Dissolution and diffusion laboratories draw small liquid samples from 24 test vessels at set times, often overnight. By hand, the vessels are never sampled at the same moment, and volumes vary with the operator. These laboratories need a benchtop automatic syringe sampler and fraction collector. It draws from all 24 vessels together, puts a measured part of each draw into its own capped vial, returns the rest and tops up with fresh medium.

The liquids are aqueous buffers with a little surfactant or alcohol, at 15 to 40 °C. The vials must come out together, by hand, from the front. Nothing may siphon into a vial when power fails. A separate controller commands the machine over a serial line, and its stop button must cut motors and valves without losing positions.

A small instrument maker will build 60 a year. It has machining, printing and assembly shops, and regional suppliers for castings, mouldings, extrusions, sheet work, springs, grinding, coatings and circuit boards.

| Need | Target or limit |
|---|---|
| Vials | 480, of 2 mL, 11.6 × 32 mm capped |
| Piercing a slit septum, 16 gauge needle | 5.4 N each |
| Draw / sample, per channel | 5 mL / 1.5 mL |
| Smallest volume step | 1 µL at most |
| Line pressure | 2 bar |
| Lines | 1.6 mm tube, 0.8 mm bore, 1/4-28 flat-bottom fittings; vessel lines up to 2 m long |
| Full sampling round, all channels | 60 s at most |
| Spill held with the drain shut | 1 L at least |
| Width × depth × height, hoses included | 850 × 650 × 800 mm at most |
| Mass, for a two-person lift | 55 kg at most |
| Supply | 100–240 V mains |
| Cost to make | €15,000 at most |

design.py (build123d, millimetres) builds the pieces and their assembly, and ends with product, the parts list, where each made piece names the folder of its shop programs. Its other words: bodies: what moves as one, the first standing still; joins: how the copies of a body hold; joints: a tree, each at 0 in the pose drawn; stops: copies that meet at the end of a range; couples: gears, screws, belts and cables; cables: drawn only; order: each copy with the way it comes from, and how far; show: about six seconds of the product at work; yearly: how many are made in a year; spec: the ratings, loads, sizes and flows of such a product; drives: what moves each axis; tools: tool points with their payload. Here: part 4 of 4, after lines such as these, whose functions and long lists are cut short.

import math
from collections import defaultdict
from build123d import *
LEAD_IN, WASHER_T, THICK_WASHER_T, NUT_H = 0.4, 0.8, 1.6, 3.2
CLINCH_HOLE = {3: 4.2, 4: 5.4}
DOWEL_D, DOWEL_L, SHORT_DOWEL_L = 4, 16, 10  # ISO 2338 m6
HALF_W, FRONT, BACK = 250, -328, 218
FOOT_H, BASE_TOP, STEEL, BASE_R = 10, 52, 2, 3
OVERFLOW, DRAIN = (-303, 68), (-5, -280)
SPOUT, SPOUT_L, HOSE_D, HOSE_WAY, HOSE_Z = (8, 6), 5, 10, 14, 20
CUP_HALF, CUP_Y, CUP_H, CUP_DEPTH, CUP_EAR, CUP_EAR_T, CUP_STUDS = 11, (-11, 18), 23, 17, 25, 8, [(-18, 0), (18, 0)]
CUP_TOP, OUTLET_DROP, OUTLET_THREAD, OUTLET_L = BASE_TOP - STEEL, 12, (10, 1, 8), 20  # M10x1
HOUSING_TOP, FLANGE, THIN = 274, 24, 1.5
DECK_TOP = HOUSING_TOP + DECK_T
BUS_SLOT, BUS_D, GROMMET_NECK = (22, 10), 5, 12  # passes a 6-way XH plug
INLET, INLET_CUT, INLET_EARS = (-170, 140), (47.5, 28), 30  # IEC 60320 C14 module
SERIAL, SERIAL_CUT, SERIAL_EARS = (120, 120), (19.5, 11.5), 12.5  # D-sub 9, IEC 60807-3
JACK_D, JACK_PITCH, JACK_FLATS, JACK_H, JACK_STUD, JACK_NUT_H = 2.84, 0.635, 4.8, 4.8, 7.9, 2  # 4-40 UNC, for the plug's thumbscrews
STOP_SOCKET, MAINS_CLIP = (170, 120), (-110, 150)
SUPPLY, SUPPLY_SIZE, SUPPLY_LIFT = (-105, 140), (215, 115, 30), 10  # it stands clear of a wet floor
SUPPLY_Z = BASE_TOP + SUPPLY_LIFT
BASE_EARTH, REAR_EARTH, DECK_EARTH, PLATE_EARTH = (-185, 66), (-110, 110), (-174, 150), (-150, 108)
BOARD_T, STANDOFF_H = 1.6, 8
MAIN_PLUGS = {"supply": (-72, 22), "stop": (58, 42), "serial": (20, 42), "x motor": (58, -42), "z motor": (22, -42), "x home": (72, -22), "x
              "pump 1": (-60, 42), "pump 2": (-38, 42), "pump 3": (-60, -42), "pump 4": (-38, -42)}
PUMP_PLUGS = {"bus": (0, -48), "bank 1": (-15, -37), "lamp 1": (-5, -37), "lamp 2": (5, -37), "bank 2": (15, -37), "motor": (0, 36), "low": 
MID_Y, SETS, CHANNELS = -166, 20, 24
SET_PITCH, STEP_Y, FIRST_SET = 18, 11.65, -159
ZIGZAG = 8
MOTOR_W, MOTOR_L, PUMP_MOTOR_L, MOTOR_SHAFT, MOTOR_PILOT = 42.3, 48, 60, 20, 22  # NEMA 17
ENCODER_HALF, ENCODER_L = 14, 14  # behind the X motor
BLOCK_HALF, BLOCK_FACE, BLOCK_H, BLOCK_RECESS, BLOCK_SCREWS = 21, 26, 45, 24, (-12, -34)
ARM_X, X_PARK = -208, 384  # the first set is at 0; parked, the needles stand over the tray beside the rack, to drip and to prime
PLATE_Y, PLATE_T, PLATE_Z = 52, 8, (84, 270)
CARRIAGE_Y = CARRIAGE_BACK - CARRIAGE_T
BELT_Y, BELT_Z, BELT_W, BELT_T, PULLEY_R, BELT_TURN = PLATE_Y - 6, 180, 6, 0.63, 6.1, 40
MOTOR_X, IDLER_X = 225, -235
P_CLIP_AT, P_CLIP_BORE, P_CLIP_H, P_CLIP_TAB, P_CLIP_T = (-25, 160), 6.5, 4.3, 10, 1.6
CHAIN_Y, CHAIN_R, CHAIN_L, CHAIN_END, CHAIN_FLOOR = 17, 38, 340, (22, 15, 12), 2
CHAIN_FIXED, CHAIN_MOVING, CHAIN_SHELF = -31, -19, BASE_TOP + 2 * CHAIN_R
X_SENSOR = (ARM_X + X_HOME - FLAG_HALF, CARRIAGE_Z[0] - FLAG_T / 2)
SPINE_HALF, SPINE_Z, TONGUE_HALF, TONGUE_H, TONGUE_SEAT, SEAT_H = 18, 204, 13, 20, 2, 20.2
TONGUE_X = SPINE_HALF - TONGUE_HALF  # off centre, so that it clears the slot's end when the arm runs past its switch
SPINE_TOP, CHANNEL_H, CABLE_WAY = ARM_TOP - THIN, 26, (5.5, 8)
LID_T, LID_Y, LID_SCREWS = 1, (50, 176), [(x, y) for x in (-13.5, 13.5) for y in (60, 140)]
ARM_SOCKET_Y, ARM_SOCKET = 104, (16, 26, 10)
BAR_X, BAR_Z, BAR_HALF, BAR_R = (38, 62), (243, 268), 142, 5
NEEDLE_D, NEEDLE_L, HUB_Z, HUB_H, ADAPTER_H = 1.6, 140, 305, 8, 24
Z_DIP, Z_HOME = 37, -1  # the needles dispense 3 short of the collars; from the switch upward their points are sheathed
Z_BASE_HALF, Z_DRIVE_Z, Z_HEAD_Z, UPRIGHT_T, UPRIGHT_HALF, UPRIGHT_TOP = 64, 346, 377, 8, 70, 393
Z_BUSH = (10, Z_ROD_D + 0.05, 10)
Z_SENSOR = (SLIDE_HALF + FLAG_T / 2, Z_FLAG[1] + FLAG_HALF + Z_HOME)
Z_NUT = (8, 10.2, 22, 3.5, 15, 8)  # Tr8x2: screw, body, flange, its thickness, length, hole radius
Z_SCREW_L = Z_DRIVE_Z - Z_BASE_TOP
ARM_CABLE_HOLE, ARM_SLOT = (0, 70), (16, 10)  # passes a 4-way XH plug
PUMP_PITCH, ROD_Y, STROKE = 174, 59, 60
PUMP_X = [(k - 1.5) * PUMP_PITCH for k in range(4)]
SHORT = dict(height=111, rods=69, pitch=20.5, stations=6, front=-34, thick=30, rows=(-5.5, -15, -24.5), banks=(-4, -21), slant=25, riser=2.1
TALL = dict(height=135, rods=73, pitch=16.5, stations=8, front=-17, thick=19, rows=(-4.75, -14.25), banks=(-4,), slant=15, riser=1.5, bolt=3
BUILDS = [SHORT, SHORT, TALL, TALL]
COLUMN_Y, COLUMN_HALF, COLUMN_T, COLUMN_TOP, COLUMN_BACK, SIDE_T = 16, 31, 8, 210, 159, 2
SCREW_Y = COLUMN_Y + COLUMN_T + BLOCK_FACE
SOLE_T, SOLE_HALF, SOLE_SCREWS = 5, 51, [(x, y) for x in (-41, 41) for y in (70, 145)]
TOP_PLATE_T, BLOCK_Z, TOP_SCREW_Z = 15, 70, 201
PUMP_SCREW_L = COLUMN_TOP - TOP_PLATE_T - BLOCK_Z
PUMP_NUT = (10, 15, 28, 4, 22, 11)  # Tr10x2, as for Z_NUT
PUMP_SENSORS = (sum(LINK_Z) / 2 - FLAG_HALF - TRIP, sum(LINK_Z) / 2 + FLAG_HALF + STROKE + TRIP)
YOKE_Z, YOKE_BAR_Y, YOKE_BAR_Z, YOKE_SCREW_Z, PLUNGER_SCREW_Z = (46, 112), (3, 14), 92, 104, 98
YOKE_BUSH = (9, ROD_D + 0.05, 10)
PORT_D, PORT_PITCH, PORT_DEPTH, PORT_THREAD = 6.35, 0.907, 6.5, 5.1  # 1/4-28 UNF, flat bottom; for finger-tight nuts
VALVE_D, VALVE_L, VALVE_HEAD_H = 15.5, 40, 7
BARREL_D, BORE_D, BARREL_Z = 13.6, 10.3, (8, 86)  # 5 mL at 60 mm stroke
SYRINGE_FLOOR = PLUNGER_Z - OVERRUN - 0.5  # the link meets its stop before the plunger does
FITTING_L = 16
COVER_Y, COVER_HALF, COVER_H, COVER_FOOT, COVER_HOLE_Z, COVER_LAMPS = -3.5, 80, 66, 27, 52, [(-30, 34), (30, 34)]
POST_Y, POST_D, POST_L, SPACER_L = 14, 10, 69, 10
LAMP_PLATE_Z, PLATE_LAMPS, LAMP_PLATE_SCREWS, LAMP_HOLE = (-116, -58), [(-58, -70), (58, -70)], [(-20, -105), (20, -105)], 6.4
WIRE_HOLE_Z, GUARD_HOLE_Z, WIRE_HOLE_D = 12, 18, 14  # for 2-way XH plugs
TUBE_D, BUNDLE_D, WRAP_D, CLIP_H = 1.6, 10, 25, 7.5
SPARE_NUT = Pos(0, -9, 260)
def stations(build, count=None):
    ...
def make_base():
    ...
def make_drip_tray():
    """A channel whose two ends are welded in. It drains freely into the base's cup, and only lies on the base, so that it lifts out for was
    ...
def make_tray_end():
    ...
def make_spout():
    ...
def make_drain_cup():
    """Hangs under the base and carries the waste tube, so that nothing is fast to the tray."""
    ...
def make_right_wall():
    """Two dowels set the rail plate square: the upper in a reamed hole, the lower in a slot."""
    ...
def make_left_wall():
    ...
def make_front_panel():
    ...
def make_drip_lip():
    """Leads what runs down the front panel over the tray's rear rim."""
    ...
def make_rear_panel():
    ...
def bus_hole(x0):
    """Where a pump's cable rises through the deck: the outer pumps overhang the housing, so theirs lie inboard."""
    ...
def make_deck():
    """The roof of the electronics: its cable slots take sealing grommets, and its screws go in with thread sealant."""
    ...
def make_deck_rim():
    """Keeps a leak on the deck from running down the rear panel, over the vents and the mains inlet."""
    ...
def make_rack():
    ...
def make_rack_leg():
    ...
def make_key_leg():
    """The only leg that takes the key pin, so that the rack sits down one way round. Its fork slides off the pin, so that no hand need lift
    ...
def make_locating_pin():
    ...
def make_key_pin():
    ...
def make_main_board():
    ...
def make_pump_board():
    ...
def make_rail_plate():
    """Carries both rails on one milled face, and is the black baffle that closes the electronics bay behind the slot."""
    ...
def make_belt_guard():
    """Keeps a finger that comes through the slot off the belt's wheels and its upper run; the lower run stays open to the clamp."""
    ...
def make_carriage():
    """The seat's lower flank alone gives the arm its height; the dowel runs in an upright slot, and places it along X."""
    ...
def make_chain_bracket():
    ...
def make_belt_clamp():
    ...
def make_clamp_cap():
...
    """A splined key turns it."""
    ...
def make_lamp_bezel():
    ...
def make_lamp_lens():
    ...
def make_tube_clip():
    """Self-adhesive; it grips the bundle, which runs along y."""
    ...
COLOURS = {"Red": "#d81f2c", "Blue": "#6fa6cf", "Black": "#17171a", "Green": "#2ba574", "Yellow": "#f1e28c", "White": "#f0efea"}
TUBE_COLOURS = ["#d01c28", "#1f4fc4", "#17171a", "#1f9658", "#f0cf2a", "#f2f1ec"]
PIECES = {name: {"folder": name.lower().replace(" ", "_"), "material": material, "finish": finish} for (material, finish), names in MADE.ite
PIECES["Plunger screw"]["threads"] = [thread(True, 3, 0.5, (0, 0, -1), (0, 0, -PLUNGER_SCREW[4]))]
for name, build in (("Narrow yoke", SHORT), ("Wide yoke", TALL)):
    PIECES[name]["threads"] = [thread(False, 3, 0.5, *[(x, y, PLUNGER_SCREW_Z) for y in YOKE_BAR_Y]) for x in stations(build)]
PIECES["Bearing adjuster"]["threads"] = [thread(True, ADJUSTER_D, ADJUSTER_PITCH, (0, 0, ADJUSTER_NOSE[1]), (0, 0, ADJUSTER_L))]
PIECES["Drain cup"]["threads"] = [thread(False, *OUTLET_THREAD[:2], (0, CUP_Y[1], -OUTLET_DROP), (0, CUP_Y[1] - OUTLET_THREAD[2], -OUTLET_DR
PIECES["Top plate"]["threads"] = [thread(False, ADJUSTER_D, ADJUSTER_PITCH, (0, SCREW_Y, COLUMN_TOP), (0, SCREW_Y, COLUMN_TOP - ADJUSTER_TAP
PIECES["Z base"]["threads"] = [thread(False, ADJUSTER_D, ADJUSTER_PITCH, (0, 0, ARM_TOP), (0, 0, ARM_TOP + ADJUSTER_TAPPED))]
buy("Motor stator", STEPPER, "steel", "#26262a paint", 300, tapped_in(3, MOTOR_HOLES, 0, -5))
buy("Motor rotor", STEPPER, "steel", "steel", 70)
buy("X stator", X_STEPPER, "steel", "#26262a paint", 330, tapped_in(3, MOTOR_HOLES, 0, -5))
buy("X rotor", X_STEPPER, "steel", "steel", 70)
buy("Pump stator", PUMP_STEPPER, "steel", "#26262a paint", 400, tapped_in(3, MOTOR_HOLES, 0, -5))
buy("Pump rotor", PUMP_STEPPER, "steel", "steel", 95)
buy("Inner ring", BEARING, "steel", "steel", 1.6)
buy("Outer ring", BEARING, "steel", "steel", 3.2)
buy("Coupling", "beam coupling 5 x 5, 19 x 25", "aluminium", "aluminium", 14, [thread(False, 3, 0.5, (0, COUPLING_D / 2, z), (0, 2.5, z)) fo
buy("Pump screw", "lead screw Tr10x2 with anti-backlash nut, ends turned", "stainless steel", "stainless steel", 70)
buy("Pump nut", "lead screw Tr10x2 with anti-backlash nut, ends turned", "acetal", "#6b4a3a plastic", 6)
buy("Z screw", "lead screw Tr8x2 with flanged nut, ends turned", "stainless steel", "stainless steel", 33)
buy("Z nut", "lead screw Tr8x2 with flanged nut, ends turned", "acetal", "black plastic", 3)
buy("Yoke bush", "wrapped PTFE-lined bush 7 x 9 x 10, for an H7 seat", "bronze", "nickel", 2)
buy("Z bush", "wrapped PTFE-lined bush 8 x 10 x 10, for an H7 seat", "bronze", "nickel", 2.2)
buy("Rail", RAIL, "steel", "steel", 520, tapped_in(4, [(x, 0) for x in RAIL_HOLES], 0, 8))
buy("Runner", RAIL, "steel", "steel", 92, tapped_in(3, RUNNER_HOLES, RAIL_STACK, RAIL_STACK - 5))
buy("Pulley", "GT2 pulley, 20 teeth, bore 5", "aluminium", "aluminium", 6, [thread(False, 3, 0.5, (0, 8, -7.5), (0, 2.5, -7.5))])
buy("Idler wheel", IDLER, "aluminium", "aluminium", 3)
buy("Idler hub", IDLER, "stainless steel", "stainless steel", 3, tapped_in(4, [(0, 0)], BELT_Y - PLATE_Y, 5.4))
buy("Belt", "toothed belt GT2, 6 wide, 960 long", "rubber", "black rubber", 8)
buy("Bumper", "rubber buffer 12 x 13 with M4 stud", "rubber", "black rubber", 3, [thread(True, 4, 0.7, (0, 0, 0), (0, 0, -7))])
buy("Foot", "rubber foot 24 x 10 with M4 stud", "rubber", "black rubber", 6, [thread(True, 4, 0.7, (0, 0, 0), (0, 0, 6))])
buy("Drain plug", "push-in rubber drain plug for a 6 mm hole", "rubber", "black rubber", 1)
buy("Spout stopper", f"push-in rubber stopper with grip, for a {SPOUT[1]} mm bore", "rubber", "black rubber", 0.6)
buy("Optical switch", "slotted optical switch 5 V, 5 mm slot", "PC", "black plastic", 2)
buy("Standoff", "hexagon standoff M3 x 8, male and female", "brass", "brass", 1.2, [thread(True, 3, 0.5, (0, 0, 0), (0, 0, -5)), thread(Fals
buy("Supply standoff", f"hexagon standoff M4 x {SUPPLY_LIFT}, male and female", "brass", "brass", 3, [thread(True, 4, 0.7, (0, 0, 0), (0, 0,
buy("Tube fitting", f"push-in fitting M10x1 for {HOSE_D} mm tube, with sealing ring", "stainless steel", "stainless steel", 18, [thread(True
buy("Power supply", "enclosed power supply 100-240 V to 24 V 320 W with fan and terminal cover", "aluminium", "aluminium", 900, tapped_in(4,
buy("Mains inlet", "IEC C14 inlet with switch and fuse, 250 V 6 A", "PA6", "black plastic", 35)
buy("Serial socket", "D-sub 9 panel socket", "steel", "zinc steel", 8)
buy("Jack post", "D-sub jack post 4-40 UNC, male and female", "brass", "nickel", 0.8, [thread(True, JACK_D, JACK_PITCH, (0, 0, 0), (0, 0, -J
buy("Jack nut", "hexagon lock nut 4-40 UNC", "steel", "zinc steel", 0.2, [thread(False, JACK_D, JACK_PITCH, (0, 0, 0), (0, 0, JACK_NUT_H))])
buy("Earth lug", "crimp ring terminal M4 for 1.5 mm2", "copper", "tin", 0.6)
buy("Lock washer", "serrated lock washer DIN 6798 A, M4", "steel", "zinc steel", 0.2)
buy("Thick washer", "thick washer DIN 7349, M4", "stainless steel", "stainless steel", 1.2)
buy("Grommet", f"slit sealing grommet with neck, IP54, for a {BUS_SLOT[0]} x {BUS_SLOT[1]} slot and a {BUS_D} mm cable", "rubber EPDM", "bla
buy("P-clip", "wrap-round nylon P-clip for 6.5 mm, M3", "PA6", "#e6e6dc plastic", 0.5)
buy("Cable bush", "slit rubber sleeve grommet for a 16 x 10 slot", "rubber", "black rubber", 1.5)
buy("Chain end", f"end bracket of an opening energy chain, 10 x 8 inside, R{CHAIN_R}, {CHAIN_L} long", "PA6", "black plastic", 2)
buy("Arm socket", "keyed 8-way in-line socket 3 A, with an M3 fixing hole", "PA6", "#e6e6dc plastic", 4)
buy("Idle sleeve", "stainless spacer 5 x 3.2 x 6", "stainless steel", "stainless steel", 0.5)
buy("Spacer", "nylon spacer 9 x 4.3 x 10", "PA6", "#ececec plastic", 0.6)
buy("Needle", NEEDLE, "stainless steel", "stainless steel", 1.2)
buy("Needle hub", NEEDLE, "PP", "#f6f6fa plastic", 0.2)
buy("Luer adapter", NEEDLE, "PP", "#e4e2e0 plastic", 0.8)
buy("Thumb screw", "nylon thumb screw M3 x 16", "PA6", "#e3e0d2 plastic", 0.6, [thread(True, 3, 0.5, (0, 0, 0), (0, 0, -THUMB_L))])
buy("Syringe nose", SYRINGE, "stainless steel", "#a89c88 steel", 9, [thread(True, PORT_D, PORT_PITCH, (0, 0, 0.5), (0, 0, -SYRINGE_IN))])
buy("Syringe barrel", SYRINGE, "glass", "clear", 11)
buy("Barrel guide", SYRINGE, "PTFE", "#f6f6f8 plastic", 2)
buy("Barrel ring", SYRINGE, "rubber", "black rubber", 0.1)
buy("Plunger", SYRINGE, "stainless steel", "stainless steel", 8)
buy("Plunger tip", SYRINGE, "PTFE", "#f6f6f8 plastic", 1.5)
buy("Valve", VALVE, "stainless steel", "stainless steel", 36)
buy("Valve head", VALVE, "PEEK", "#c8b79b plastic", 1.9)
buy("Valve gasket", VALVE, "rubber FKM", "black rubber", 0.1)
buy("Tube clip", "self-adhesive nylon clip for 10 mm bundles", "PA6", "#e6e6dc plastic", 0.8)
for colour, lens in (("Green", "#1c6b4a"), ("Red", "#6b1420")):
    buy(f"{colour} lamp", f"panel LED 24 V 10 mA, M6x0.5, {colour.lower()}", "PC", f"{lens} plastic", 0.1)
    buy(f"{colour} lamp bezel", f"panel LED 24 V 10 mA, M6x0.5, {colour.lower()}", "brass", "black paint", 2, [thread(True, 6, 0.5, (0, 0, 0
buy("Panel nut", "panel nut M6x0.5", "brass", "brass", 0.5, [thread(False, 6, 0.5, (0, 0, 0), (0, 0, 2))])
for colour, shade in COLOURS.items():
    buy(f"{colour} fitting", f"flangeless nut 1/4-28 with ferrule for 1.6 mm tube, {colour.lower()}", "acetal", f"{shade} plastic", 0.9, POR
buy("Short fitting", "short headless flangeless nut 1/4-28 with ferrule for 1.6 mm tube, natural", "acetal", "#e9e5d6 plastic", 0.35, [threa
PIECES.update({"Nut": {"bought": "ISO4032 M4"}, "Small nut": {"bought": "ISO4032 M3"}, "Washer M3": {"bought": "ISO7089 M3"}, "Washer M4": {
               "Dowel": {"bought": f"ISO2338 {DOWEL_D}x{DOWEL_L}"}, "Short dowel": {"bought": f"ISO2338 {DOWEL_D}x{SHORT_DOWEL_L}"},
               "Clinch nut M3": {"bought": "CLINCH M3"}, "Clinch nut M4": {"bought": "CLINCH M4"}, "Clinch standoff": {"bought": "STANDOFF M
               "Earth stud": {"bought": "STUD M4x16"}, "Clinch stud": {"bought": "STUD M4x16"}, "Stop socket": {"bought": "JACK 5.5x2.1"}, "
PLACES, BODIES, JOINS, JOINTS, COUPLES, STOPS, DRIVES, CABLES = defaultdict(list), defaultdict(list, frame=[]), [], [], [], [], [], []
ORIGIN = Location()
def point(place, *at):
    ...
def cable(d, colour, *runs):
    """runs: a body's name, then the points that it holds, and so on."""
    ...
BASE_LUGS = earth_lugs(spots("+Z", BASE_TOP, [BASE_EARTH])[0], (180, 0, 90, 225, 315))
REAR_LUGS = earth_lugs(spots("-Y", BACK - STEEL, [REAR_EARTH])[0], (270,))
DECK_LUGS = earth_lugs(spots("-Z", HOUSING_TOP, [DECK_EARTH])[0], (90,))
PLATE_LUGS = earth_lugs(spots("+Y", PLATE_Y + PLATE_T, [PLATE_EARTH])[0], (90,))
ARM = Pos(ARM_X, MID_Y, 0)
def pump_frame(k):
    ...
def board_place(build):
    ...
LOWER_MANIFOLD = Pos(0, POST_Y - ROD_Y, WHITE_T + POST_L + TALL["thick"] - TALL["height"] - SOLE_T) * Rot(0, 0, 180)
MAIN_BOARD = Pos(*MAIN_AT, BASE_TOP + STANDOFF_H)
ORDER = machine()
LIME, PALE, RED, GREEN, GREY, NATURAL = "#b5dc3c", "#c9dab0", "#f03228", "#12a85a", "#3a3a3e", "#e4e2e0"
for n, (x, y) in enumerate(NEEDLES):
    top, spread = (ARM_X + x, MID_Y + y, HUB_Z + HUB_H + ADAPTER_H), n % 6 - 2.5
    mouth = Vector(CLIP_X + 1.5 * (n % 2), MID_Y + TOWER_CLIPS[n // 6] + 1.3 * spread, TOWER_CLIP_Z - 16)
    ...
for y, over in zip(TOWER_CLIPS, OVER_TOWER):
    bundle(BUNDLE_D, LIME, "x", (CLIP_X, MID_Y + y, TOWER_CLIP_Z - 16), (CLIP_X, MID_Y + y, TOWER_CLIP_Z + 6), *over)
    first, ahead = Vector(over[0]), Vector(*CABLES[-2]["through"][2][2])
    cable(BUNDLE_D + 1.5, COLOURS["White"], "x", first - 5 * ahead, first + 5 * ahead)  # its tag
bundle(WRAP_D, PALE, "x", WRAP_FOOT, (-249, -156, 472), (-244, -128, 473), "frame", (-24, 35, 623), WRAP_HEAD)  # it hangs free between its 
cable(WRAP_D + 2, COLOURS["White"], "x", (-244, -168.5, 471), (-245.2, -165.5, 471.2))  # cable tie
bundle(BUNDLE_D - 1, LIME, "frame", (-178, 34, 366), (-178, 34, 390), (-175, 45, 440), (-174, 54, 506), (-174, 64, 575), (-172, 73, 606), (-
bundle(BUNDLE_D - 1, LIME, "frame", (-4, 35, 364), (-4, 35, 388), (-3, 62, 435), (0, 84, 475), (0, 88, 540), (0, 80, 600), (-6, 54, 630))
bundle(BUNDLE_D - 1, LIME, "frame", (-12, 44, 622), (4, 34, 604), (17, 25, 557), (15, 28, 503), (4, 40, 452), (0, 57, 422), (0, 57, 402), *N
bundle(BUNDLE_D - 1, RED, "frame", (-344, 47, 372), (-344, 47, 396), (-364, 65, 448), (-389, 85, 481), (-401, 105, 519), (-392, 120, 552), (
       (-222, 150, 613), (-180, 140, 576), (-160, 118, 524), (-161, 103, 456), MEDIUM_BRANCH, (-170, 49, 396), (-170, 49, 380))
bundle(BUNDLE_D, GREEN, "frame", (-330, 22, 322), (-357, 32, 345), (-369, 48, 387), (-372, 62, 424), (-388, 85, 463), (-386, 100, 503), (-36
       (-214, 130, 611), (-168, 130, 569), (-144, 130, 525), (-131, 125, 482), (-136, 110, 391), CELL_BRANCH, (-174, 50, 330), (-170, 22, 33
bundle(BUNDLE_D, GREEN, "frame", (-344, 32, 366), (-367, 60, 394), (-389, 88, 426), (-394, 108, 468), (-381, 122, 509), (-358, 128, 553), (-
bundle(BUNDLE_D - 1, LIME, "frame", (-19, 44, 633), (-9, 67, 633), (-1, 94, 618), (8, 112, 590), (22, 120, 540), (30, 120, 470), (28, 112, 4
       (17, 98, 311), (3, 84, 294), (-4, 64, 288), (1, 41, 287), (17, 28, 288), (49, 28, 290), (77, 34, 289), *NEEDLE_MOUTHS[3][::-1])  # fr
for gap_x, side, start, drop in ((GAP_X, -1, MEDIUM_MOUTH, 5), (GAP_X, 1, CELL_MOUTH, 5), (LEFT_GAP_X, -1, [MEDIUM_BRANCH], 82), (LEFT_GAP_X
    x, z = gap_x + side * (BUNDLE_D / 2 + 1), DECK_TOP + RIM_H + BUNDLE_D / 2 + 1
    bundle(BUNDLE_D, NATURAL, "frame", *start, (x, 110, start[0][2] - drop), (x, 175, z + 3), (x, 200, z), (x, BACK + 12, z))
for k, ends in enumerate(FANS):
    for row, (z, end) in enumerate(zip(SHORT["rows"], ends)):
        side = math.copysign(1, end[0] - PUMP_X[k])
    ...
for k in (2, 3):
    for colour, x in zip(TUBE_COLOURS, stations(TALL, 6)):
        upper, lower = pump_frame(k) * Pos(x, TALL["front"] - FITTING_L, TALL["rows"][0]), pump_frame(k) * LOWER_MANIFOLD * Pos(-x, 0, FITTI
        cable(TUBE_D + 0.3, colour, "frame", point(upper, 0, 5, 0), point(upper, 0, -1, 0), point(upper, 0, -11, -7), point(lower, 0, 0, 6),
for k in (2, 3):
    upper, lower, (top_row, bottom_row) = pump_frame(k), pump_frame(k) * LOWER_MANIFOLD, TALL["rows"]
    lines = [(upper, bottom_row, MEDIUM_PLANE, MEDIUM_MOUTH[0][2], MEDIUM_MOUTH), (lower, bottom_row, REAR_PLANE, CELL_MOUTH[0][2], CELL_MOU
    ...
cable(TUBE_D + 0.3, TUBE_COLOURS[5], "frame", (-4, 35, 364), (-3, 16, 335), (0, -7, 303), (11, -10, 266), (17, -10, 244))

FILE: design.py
cable(7, COLOURS["White"], "frame", (17, -10, 244), (19, -10, 233), (21, -10, 222))
cable(TUBE_D, TUBE_COLOURS[4], "frame", (-4, 35, 364), (-6, 14, 335), (-3, -6, 300), *[point(SPARE_NUT, 0, 0, z) for z in (FITTING_L + 4, 0, -PORT_DEPTH)])
# The stiff waste tube locks into the drain cup's fitting, and falls 1 in 25 to the rear
OUTLET_Y, OUTLET_Z = DRAIN[1] + CUP_Y[1], CUP_TOP - OUTLET_DROP
cable(HOSE_D, "#e4e2e0", "frame", (DRAIN[0], OUTLET_Y + 3, OUTLET_Z), (DRAIN[0], OUTLET_Y + OUTLET_L + 10, OUTLET_Z), (DRAIN[0], 0, (OUTLET_Z + HOSE_Z) / 2), (DRAIN[0], BACK + 12, HOSE_Z - 0.5))

# Electrics
#   Mains 100-240 V, 4 A: fused, switched inlet -> sleeved and clipped cores -> covered terminals of the power supply.
#     The earth core has its own nut on the base's stud; wires go on to supply, rear panel, deck and rail plate.
#   24 V, 13 A: power supply -> main board (fuse 10 A). The stop loop (fuse 0.2 A) feeds the coil of a 16 A relay and the gate of a MOSFET in series with it.
#     The MOSFET charges the capacitors at 2 A after the contact has closed, and cuts off by itself; the controller reads the loop and both outputs.
#     The loop's socket takes the stop button of the separate controller; with the button pressed or unplugged, no motor or valve has power.
#   24 V switched, 7.6 A at most: relay and MOSFET -> X and Z drivers (DRV8825, 1.5 A a phase) and the four bus cables (1.6 A each, a 2.5 A fuse each).
#   24 V unswitched, 0.1 A (fuse 0.5 A): main board -> the sixth core of each bus cable. All five controllers stay alive through a stop, and keep their counts.
#   5 V, from the unswitched 24 V: a 1 A converter on the main board and a 0.5 A one on each pump board -> controllers, optical switches and the X motor's encoder.
#   X motor, Z motor: drivers on the main board, motor cables; the Z motor and switch cables run in the energy chain, and part at the arm's socket.
#   Pump motors: DRV8825 on each pump board. Valve banks (6 x 2 W) and their lamps: a MOSFET and diode a bank on the pump board; each bank and each lamp has its own 2-way plug.
#   X and Z home switches -> main board; each pump's two switches -> its board. No brakes; only the X motor has an encoder, read by the main board. The supply has its own fan.
PLUG_H = BOARD_T + 6


def plug(place, at, lead=14):
    """The last two points of a cable that drops into a board's header."""
    return [point(place, *at, PLUG_H + lead), point(place, *at, PLUG_H)]


def main_plug(name):
    return plug(MAIN_BOARD, MAIN_PLUGS[name])


STRIP = (SUPPLY[0] + SUPPLY_SIZE[0] / 2 - 7, SUPPLY[1], SUPPLY_Z + 14)
IN_CLIP = [(MAINS_CLIP[0] + x, BACK - STEEL - P_CLIP_H, MAINS_CLIP[1]) for x in (-6, 0, 6)]
SLEEVE = [(INLET[0] + 12, BACK - 48, INLET[1] + 2), (-136, 188, 148), *IN_CLIP, (-60, 190, 126), (STRIP[0] - 6, 178, STRIP[2] + 24)]
cable(P_CLIP_BORE, "#17171a", "frame", *SLEEVE)
for shade, side in (("#6b4226", -1), ("#1f4fc4", 1)):
    cable(2.5, shade, "frame", (INLET[0] + 8 * side, BACK - 28, INLET[1]), *[(x, y, z + 1.3 * side) for x, y, z in SLEEVE], (STRIP[0], 178 + 6 * side, STRIP[2] + 12), (STRIP[0], 178 + 8 * side, STRIP[2]))


def earth_wire(lug, *onward):
    cable(2.5, "#7ab82a", "frame", point(lug, 9, 0, 2), point(lug, 20, 0, 4), *onward)


earth_wire(BASE_LUGS[0], (-216, 74, 72), (-205, 110, 110), (INLET[0], BACK - 45, INLET[1] - 12), (INLET[0], BACK - 28, INLET[1] - 8))
earth_wire(BASE_LUGS[1], (-140, 72, 88), (-100, 88, 106), (STRIP[0] - 2, 152, STRIP[2] + 24), (STRIP[0], 155, STRIP[2]))
earth_wire(REAR_LUGS[0], (-122, 206, 88), (-134, 198, 102), (-170, 130, 116), (-185, 80, 104), (-185, 78, 76), point(BASE_LUGS[2], 14, 0, 4), point(BASE_LUGS[2], 9, 0, 2))
for lug, way, stud in ((DECK_LUGS[0], [(-186, 100, 235), (-200, 78, 150), (-206, 70, 80)], BASE_LUGS[3]), (PLATE_LUGS[0], [(PLATE_EARTH[0] - 4, 64, 74)], BASE_LUGS[4])):
    earth_wire(lug, *way, point(stud, 21, 0, 6), point(stud, 14, 0, 2.5), point(stud, 9, 0, 2))
for shade, dy in (("#d01c28", -2), ("#17171a", 2)):
    cable(3, shade, "frame", (STRIP[0], 115 + 3 * dy, STRIP[2]), (STRIP[0], 115 + 3 * dy, STRIP[2] + 20), (20, 128 + dy, 108), *plug(MAIN_BOARD * Pos(0, dy, 0), MAIN_PLUGS["supply"]))
cable(3, GREY, "frame", (STOP_SOCKET[0], BACK - 13, STOP_SOCKET[1]), (STOP_SOCKET[0] + 2, BACK - 26, STOP_SOCKET[1] - 5), *main_plug("stop"))
cable(3, GREY, "frame", (SERIAL[0], BACK - 12, SERIAL[1]), (SERIAL[0] + 4, BACK - 25, SERIAL[1] - 5), *main_plug("serial"))
X_SOCKET = (MOTOR_X, PLATE_Y + PLATE_T + MOTOR_L - 5, BELT_Z + MOTOR_W / 2 + 6)
cable(4, GREY, "frame", X_SOCKET, (MOTOR_X, X_SOCKET[1] + 4, X_SOCKET[2] + 12), (MOTOR_X - 8, 134, 205), (195, 118, 130), *main_plug("x motor"))
cable(2.5, GREY, "frame", (X_SENSOR[0], PLATE_Y - 4, X_SENSOR[1] - 6.7), (X_SENSOR[0], PLATE_Y - 5, 80), (-200, PLATE_Y + 2, 76), (-120, 68, 74), (20, 72, 80), (185, 80, 96), *main_plug("x home"))
ENCODER_SOCKET = (MOTOR_X, PLATE_Y + PLATE_T + MOTOR_L + ENCODER_L / 2, BELT_Z - ENCODER_HALF)
cable(2.5, GREY, "frame", ENCODER_SOCKET, (MOTOR_X, ENCODER_SOCKET[1] + 2, ENCODER_SOCKET[2] - 16), (205, 138, 110), *main_plug("x encoder"))
Z_SOCKET = (MOTOR_W / 2 + 6, 0, Z_DRIVE_Z + BLOCK_H + MOTOR_L - 5)
CHAIN_MOUTHS = (ARM_X + CHAIN_MOVING + CHAIN_END[0] / 2, CHAIN_FIXED + CHAIN_END[0] / 2)
CHAIN_BEND = ((CHAIN_L - math.pi * CHAIN_R + sum(CHAIN_MOUTHS)) / 2, BASE_TOP + CHAIN_END[2] / 2 + CHAIN_R)


def chain_run(side=0):
    """From the carriage's chain end round the bend to the base's."""
    (x, z), y = CHAIN_BEND, CHAIN_Y + side
    bend = [(x + CHAIN_R * math.sin(math.radians(a)), y, z + CHAIN_R * math.cos(math.radians(a))) for a in range(0, 181, 45)]
    return [(CHAIN_MOUTHS[0], y, z + CHAIN_R), (CHAIN_MOUTHS[0] + 20, y, z + CHAIN_R), "frame", *bend, (CHAIN_MOUTHS[1], y, z - CHAIN_R)]


def through_arm(d, side, lead, onward):
    """Down the tower to the arm's socket, and from there along the spine, down the carriage and through the chain; side sets the two cables apart."""
    level, y, (x, z) = SPINE_Z + CHANNEL_H - ARM_SOCKET[2] / 2, CARRIAGE_Y - P_CLIP_H - MID_Y, P_CLIP_AT
    down = [(side, ARM_CABLE_HOLE[1], z) for z in (300, 270, 245, 231)] + [(side, 80, level - 2), (side, ARM_SOCKET_Y - 8, level)]
    cable(d, GREY, "x", *[point(ARM, *p) for p in lead + down])
    along = [(side, ARM_SOCKET_Y + 8, level), (side, ARM_SOCKET_Y + 20, level - 2)] + [(TONGUE_X, y, SPINE_Z + 4 + side) for y in (142, 160, LID_Y[1])]
    drop = [(TONGUE_X + side - 4, y, 197), (x + side, y, z + 12), (x + side, y, z - 8), (x + 4, CHAIN_Y + side - MID_Y, CHAIN_SHELF + 10)]
    tail, floor = CHAIN_FIXED - CHAIN_END[0] / 2, BASE_TOP + CHAIN_END[2] / 2
    out = [(tail, CHAIN_Y + side, floor), (tail - 16 + side, CHAIN_Y + 16, floor), (tail - 6, 62 - side, 60), (50, 72 - side, 68)]
    cable(d, GREY, "x", *[point(ARM, *p) for p in along + drop], *chain_run(side), *out, *onward)


cable(CHAIN_END[2], "#17171a", "x", *chain_run())
through_arm(4, 1.25, [Z_SOCKET, (33, 14, 432), (24, 52, 415), (0, 71, 360)], [(110, 76, 80), *main_plug("z motor")])
through_arm(2.5, -2, [(4 - BLOCK_FACE, Z_SENSOR[0] + 6.7, Z_SENSOR[1]), (-16, 65, 321)], [(100, 78, 78), *main_plug("z home")])


def pair(d, colour, *points):
    """Two cores side by side."""
    for side, shade in ((-1, TUBE_COLOURS[0]), (1, colour)):
        cable(d, shade, "frame", *[Vector(*p) + Vector(1, 1, 0.5) * side * 0.35 * d for p in points])


for k, build in enumerate(BUILDS):
    frame, foot = pump_frame(k), -build["height"]
    board, at = frame * board_place(build), lambda *p: point(frame, *p)
    hole, header = bus_hole(PUMP_X[k]), main_plug(f"pump {k + 1}")
    cable(BUS_D, GREY, "frame", *header[::-1], ((header[0][0] + hole[0]) / 2, (header[0][1] + hole[1]) / 2, 175 + 8 * k), *[(*hole, z) for z in (240, HOUSING_TOP - 4, DECK_TOP + GROMMET_NECK, DECK_TOP + 24)], *plug(board, PUMP_PLUGS["bus"]))
    socket = (0, SCREW_Y + MOTOR_W / 2 + 6, BLOCK_Z - BLOCK_H - PUMP_MOTOR_L + 5)
    cable(4, GREY, "frame", at(*socket), at(0, socket[1] + 14, socket[2] + 4), *plug(board, PUMP_PLUGS["motor"]))
    for name, z, x in zip(("low", "high"), PUMP_SENSORS, (25, 26)):
        cable(2.5, GREY, "frame", at(LINK_X + 6.7, COLUMN_Y + COLUMN_T + 4, z), at(x + 1, 40, z), at(x, 85, z - 14), *plug(board, PUMP_PLUGS[name]))
    tail, wire_z = -build["thick"] - VALVE_L - 4, foot + WIRE_HOLE_Z
    for n, shade in enumerate(("#1f4fc4", "#e8e8e8")):
        dx, lower = 4 * n - 2, build is TALL and n == 1
        y, z = (POST_Y - ROD_Y - build["banks"][0], tail + LOWER_MANIFOLD.position.Z) if lower else (build["banks"][n % len(build["banks"])], tail)
        way = [at(50, y + 8, z - 3), at(16, -28, foot - SOLE_T + GUARD_HOLE_Z), at(0, -14, foot - SOLE_T + GUARD_HOLE_Z), at(dx, 4, wire_z + 1)] if lower else [at(52, y, z - 8), at(30, y + 2, wire_z + 6), at(dx + 4, 6, wire_z)]
        xs = stations(build, 6)
        for a, b in zip(xs, xs[1:]):
            pair(1.2, shade, at(a, y, z), at((a + b) / 2, y, z - 2), at(b, y, z))
        pair(1.6, shade, at(xs[-1], y, z), *way, at(dx, COLUMN_Y + 4, wire_z), at(dx, 45, wire_z + 2), *plug(board, PUMP_PLUGS[f"bank {n + 1}"]))
        if build is TALL:
            x, lamp_z = PLATE_LAMPS[1 - n]
            back = [at(x, COLUMN_Y + 10, lamp_z), at(x, COLUMN_Y + 18, lamp_z - 10), at(x, COLUMN_Y + 12, wire_z + 4), at(0.75 * x, 8, wire_z - 4), at(3 * -dx, 7, wire_z - 4)]
        else:
            x, lamp_z = COVER_LAMPS[n][0], foot - SOLE_T + COVER_LAMPS[n][1]
            back = [at(x, COVER_Y - ROD_Y + 12, lamp_z), at(x, COVER_Y - ROD_Y + 20, lamp_z - 4), at(x / 2, -10, wire_z - 3)]
        inward = math.copysign(2, x)
        pair(1.2, shade, *back, at(inward, COLUMN_Y + 4, wire_z - 3.5), at(inward, 45, wire_z - 2), *plug(board, PUMP_PLUGS[f"lamp {n + 1}"]))

if __name__ == "__main__":
    def copies(piece, shape):
        return [place * shape for place in PLACES[piece]]

    fitting, bezel, lens = make_fitting(), make_lamp_bezel(), make_lamp_lens()
    assembly = Compound(children=[
        *copies("Base", make_base()),  # Base
        *copies("Drip tray", make_drip_tray()),  # Drip tray
        *copies("Tray end", make_tray_end()),  # Tray end
        *copies("Spout", make_spout()),  # Spout
        *copies("Left wall", make_left_wall()),  # Left wall
        *copies("Right wall", make_right_wall()),  # Right wall
        *copies("Front panel", make_front_panel()),  # Front panel
        *copies("Drip lip", make_drip_lip()),  # Drip lip
        *copies("Drain cup", make_drain_cup()),  # Drain cup
        *copies("Rear panel", make_rear_panel()),  # Rear panel
        *copies("Arm cover", make_arm_cover()),  # Arm cover
        *copies("Nose plate", make_nose_plate()),  # Nose plate
        *copies("Needle guide", make_needle_guide()),  # Needle guide
        *copies("Stripper", make_stripper()),  # Stripper
        *copies("Tower cover", make_tower_cover()),  # Tower cover
        *copies("Tower side", make_tower_side()),  # Tower side
        *copies("Deck", make_deck()),  # Deck
        *copies("Deck rim", make_deck_rim()),  # Deck rim
        *copies("Top cap", make_top_cap()),  # Top cap
        *copies("Short column side", make_short_column_side()),  # Short column side
        *copies("Tall column side", make_tall_column_side()),  # Tall column side
        *copies("Lamp cover", make_lamp_cover()),  # Lamp cover
        *copies("Valve cover", make_valve_cover()),  # Valve cover
        *copies("Guard", make_guard()),  # Guard
        *copies("Lamp plate", make_lamp_plate()),  # Lamp plate
        *copies("Sole plate", make_sole_plate()),  # Sole plate
        *copies("Belt guard", make_belt_guard()),  # Belt guard
        *copies("Spine lid", make_spine_lid()),  # Spine lid
        *copies("Chain bracket", make_chain_bracket()),  # Chain bracket
        *copies("Rail plate", make_rail_plate()),  # Rail plate
        *copies("Carriage", make_carriage()),  # Carriage
        *copies("Hanger", make_hanger()),  # Hanger
        *copies("Needle bar", make_needle_bar()),  # Needle bar
        *copies("Short column", make_short_column()),  # Short column
        *copies("Tall column", make_tall_column()),  # Tall column
        *copies("Narrow crossbar", make_narrow_crossbar()),  # Narrow crossbar
        *copies("Wide crossbar", make_wide_crossbar()),  # Wide crossbar
        *copies("Narrow yoke", make_narrow_yoke()),  # Narrow yoke
        *copies("Wide yoke", make_wide_yoke()),  # Wide yoke
        *copies("Belt clamp", make_belt_clamp()),  # Belt clamp
        *copies("Clamp cap", make_clamp_cap()),  # Clamp cap
        *copies("Spine", make_spine()),  # Spine
        *copies("Z base", make_z_base()),  # Z base
        *copies("Z head", make_z_head()),  # Z head
        *copies("Z upright", make_z_upright()),  # Z upright
        *copies("Z slide", make_z_slide()),  # Z slide
        *copies("Drive block", make_drive_block()),  # Drive block
        *copies("Drive link", make_drive_link()),  # Drive link
        *copies("Top plate", make_top_plate()),  # Top plate
        *copies("Short back plate", make_short_back_plate()),  # Short back plate
        *copies("Tall back plate", make_tall_back_plate()),  # Tall back plate
        *copies("Guide rod", make_guide_rod()),  # Guide rod
        *copies("Z rod", make_z_rod()),  # Z rod
        *copies("Post", make_post()),  # Post
        *copies("Plunger screw", make_plunger_screw()),  # Plunger screw
        *copies("Locating pin", make_locating_pin()),  # Locating pin
        *copies("Key pin", make_key_pin()),  # Key pin
        *copies("Bearing adjuster", make_bearing_adjuster()),  # Bearing adjuster
        *copies("Flag", make_flag()),  # Flag
        *copies("Rack", make_rack()),  # Rack
        *copies("Rack leg", make_rack_leg()),  # Rack leg
        *copies("Key leg", make_key_leg()),  # Key leg
        *copies("Manifold", make_manifold()),  # Manifold
        *copies("Lower manifold", make_lower_manifold()),  # Lower manifold
        *copies("Deep manifold", make_deep_manifold()),  # Deep manifold
        *copies("Stop collar", make_stop_collar()),  # Stop collar
        *copies("Main board", make_main_board()),  # Main board
        *copies("Pump board", make_pump_board()),  # Pump board
        *copies("Motor stator", stator(MOTOR_L)),  # Motor stator

        *copies("Motor rotor", rotor(MOTOR_L)),  # Motor rotor
        *copies("X stator", make_x_stator()),  # X stator
        *copies("X rotor", rotor(MOTOR_L)),  # X rotor
        *copies("Pump stator", stator(PUMP_MOTOR_L)),  # Pump stator
        *copies("Pump rotor", rotor(PUMP_MOTOR_L)),  # Pump rotor
        *copies("Coupling", make_coupling()),  # Coupling
        *copies("Pump screw", lead_screw(PUMP_NUT[0], PUMP_SCREW_L)),  # Pump screw
        *copies("Pump nut", lead_nut(*PUMP_NUT)),  # Pump nut
        *copies("Z screw", lead_screw(Z_NUT[0], Z_SCREW_L)),  # Z screw
        *copies("Z nut", lead_nut(*Z_NUT)),  # Z nut
        *copies("Yoke bush", wrapped_bush(*YOKE_BUSH)),  # Yoke bush
        *copies("Z bush", wrapped_bush(*Z_BUSH)),  # Z bush
        *copies("Rail", make_rail()),  # Rail
        *copies("Runner", make_runner()),  # Runner
        *copies("Pulley", make_pulley()),  # Pulley
        *copies("Idler wheel", belt_wheel(7.1, 1)),  # Idler wheel
        *copies("Idler hub", make_idler_hub()),  # Idler hub
        *copies("Belt", make_belt()),  # Belt
        *copies("Bumper", make_bumper()),  # Bumper
        *copies("Foot", make_foot()),  # Foot
        *copies("Drain plug", make_drain_plug()),  # Drain plug
        *copies("Spout stopper", make_spout_stopper()),  # Spout stopper
        *copies("Optical switch", make_sensor()),  # Optical switch
        *copies("Standoff", standoff(3, 5, STANDOFF_H, 5, 6)),  # Standoff
        *copies("Supply standoff", standoff(4, 7, SUPPLY_LIFT, 4, 8)),  # Supply standoff
        *copies("Tube fitting", make_tube_fitting()),  # Tube fitting
        *copies("Power supply", make_power_supply()),  # Power supply
        *copies("Mains inlet", make_mains_inlet()),  # Mains inlet
        *copies("Serial socket", make_serial_socket()),  # Serial socket
        *copies("Jack post", standoff(JACK_D, JACK_FLATS, JACK_H, JACK_STUD, JACK_H - 1)),  # Jack post
        *copies("Jack nut", hexagon_nut(JACK_D, JACK_FLATS, JACK_NUT_H)),  # Jack nut
        *copies("Earth lug", make_earth_lug()),  # Earth lug
        *copies("Lock washer", tube(8, 4.3, 0, WASHER_T)),  # Lock washer
        *copies("Thick washer", tube(12, 4.3, 0, THICK_WASHER_T)),  # Thick washer
        *copies("Grommet", make_sealing_grommet()),  # Grommet
        *copies("P-clip", make_p_clip()),  # P-clip
        *copies("Cable bush", slit_grommet(ARM_SLOT, THIN + SPINE_WEB, 1.4)),  # Cable bush
        *copies("Chain end", make_chain_end()),  # Chain end
        *copies("Arm socket", make_arm_socket()),  # Arm socket
        *copies("Idle sleeve", tube(5, 3.2, 0, 2 * YOKE_BAR_Y[0])),  # Idle sleeve
        *copies("Spacer", tube(9, 4.3, 0, SPACER_L)),  # Spacer
        *copies("Needle", make_needle()),  # Needle
        *copies("Needle hub", make_needle_hub()),  # Needle hub
        *copies("Luer adapter", make_luer_adapter()),  # Luer adapter
        *copies("Thumb screw", make_thumb_screw()),  # Thumb screw
        *copies("Syringe nose", make_syringe_nose()),  # Syringe nose
        *copies("Syringe barrel", make_syringe_barrel()),  # Syringe barrel
        *copies("Barrel guide", make_barrel_guide()),  # Barrel guide
        *copies("Barrel ring", tube(BORE_D, 8.3, BARREL_Z[1] - 6, BARREL_Z[1] - 4.5)),  # Barrel ring
        *copies("Plunger", make_plunger()),  # Plunger
        *copies("Plunger tip", make_plunger_tip()),  # Plunger tip
        *copies("Valve", make_valve()),  # Valve
        *copies("Valve head", make_valve_head()),  # Valve head
        *copies("Valve gasket", make_valve_gasket()),  # Valve gasket
        *copies("Tube clip", make_tube_clip()),  # Tube clip
        *copies("Green lamp", lens),  # Green lamp
        *copies("Green lamp bezel", bezel),  # Green lamp bezel
        *copies("Red lamp", lens),  # Red lamp
        *copies("Red lamp bezel", bezel),  # Red lamp bezel
        *copies("Panel nut", hexagon_nut(6, 8, 2)),  # Panel nut
        *copies("Red fitting", fitting),  # Red fitting
        *copies("Blue fitting", fitting),  # Blue fitting
        *copies("Black fitting", fitting),  # Black fitting
        *copies("Green fitting", fitting),  # Green fitting
        *copies("Yellow fitting", fitting),  # Yellow fitting
        *copies("White fitting", fitting),  # White fitting
        *copies("Short fitting", make_short_fitting()),  # Short fitting
        *copies("Inner ring", bearing_ring(True)),  # Inner ring
        *copies("Outer ring", bearing_ring(False)),  # Outer ring
        *copies("Nut", hexagon_nut(4, 7, NUT_H)),  # Nut
        *copies("Small nut", hexagon_nut(3, 5.5, 2.4)),  # Small nut
        *copies("Washer M3", plain_washer(3)),  # Washer M3
        *copies("Washer M4", plain_washer(4)),  # Washer M4
        *copies("Dowel", dowel(DOWEL_L)),  # Dowel
        *copies("Short dowel", dowel(SHORT_DOWEL_L)),  # Short dowel
        *copies("Clinch nut M3", clinch_nut(3, 6.3, 1.5)),  # Clinch nut M3
        *copies("Clinch nut M4", clinch_nut(4, 7.9, 2)),  # Clinch nut M4
        *copies("Clinch standoff", tube(CLINCH_HOLE[3], 3, 0, STEEL + STANDOFF_H)),  # Clinch standoff
        *copies("Earth stud", make_clinch_stud()),  # Earth stud
        *copies("Clinch stud", make_clinch_stud()),  # Clinch stud
        *copies("Stop socket", make_stop_socket()),  # Stop socket
        *copies("Socket nut", hexagon_nut(8, 13, 4)),  # Socket nut
        *copies("Pan screw M4x6", make_screw("ISO7045 M4x6")),  # Pan screw M4x6
        *copies("Button screw M3x6", make_screw("ISO7380 M3x6")),  # Button screw M3x6
        *copies("Button screw M3x8", make_screw("ISO7380 M3x8")),  # Button screw M3x8
        *copies("Pan screw M4x8", make_screw("ISO7045 M4x8")),  # Pan screw M4x8
        *copies("Cap screw M4x14", make_screw("ISO4762 M4x14")),  # Cap screw M4x14
        *copies("Set screw M3x5", make_screw("ISO4026 M3x5")),  # Set screw M3x5
        *copies("Cap screw M3x12", make_screw("ISO4762 M3x12")),  # Cap screw M3x12
        *copies("Cap screw M4x16", make_screw("ISO4762 M4x16")),  # Cap screw M4x16
        *copies("Cap screw M3x10", make_screw("ISO4762 M3x10")),  # Cap screw M3x10
        *copies("Button screw M3x10", make_screw("ISO7380 M3x10")),  # Button screw M3x10
        *copies("Button screw M4x10", make_screw("ISO7380 M4x10")),  # Button screw M4x10
        *copies("Button screw M4x8", make_screw("ISO7380 M4x8")),  # Button screw M4x8
        *copies("Tapping screw 3.5x19", make_screw("TAPPING 3.5x19")),  # Tapping screw 3.5x19
        *copies("Flat screw M4x16", make_screw("ISO10642 M4x16")),  # Flat screw M4x16
        *copies("Flat screw M4x12", make_screw("ISO10642 M4x12")),  # Flat screw M4x12
        *copies("Cap screw M3x25", make_screw("ISO4762 M3x25")),  # Cap screw M3x25
        *copies("Cap screw M4x25", make_screw("ISO4762 M4x25")),  # Cap screw M4x25
        *copies("Cap screw M5x20", make_screw("ISO4762 M5x20")),  # Cap screw M5x20
        *copies("Flat screw M5x16", make_screw("ISO10642 M5x16")),  # Flat screw M5x16
        *copies("Pan screw M3x8", make_screw("ISO7045 M3x8")),  # Pan screw M3x8
        *copies("Flat screw M4x20", make_screw("ISO10642 M4x20")),  # Flat screw M4x20
        *copies("Cap screw M4x50", make_screw("ISO4762 M4x50")),  # Cap screw M4x50
        *copies("Cap screw M4x35", make_screw("ISO4762 M4x35")),  # Cap screw M4x35
        *copies("Cap screw M4x20", make_screw("ISO4762 M4x20")),  # Cap screw M4x20
        *copies("Flat screw M3x8", make_screw("ISO10642 M3x8")),  # Flat screw M3x8
        *copies("Flat screw M3x20", make_screw("ISO10642 M3x20")),  # Flat screw M3x20
        *copies("Cap screw M3x35", make_screw("ISO4762 M3x35")),  # Cap screw M3x35
        *copies("Pan screw M4x35", make_screw("ISO7045 M4x35")),  # Pan screw M4x35
        *copies("Pan screw M4x25", make_screw("ISO7045 M4x25")),  # Pan screw M4x25
        *copies("Flat screw M3x10", make_screw("ISO10642 M3x10")),  # Flat screw M3x10
        *copies("Cap screw M2x8", make_screw("ISO4762 M2x8")),  # Cap screw M2x8
        *copies("Cap screw M3x16", make_screw("ISO4762 M3x16")),  # Cap screw M3x16
        *copies("Flat screw M3x12", make_screw("ISO10642 M3x12")),  # Flat screw M3x12
        *copies("Flat screw M4x10", make_screw("ISO10642 M4x10")),  # Flat screw M4x10
    ])

# One channel: from its syringe through two idle valves to the lowest front port.
CHANNEL = pump_frame(0) * Pos(stations(SHORT)[0], 0, 0)
FLOW = {"of": "water", "bar": 2, "in": point(CHANNEL, 0, 0, SYRINGE_FLOOR + 1), "out": point(CHANNEL, 0, SHORT["front"] - 9, SHORT["rows"][-1]), "bore": 0.8}
# One channel of a right pump, through each idle valve: from its syringe to the medium port, and from its jumper to the cell port.
UPPER_CHANNEL, LOWER_CHANNEL = (pump_frame(2) * at * Pos(stations(TALL, 6)[0], 0, 0) for at in (ORIGIN, LOWER_MANIFOLD))
RIGHT_FLOWS = [{**FLOW, "in": point(channel, 0, 0, z), "out": point(channel, 0, TALL["front"] - 1, TALL["rows"][-1])} for channel, z in ((UPPER_CHANNEL, SYRINGE_FLOOR + 1), (LOWER_CHANNEL, FITTING_L / 2))]
SAMPLE = 18
EMPTY, SAMPLED, FULL = ({f"p{k}": lift for k in range(1, 5)} for lift in (0, STROKE - SAMPLE, STROKE))
# 24 needles through slit septa; six plungers against 2 bar and their seals.
LOADS = [{"on": "Needle bar-1", "newtons": 130, "way": [0, 0, 1], "at": point(ARM, sum(BAR_X) / 2, 0, BAR_Z[0])},
         {"on": "Narrow yoke-1", "newtons": 190, "way": [0, 0, 1], "at": point(pump_frame(0), 0, YOKE_BAR_Y[0], PLUNGER_SCREW_Z)}]
product = {
    "name": "24-channel syringe sampler and fraction collector",
    "yearly": 60,
    "pieces": PIECES,
    "bodies": dict(BODIES),
    "joins": JOINS,
    "joints": sorted(JOINTS, key=lambda joint: joint["on"] != "frame"),
    "stops": STOPS,
    "couples": COUPLES,
    "drives": DRIVES,
    "tools": [{"on": "Needle bar-1", "at": [FIRST_SET + ZIGZAG / 2, MID_Y, HUB_Z - NEEDLE_L], "payload_kg": 0.3}],
    "cables": CABLES,
    "order": list(ORDER),
    "show": [{"move": FULL, "seconds": 1.5}, {"move": {"x": 11 * SET_PITCH}, "seconds": 1.2}, {"move": {"z": -Z_DIP}, "seconds": 0.6},
             {"move": SAMPLED, "seconds": 0.7}, {"move": {"z": 0}, "seconds": 0.6}, {"move": {**EMPTY, "x": 0}, "seconds": 1.6}],
    "spec": {"grams": 46000, "volts": 230, "watts": 320, "flows": [FLOW, *RIGHT_FLOWS], "loads": LOADS},
}
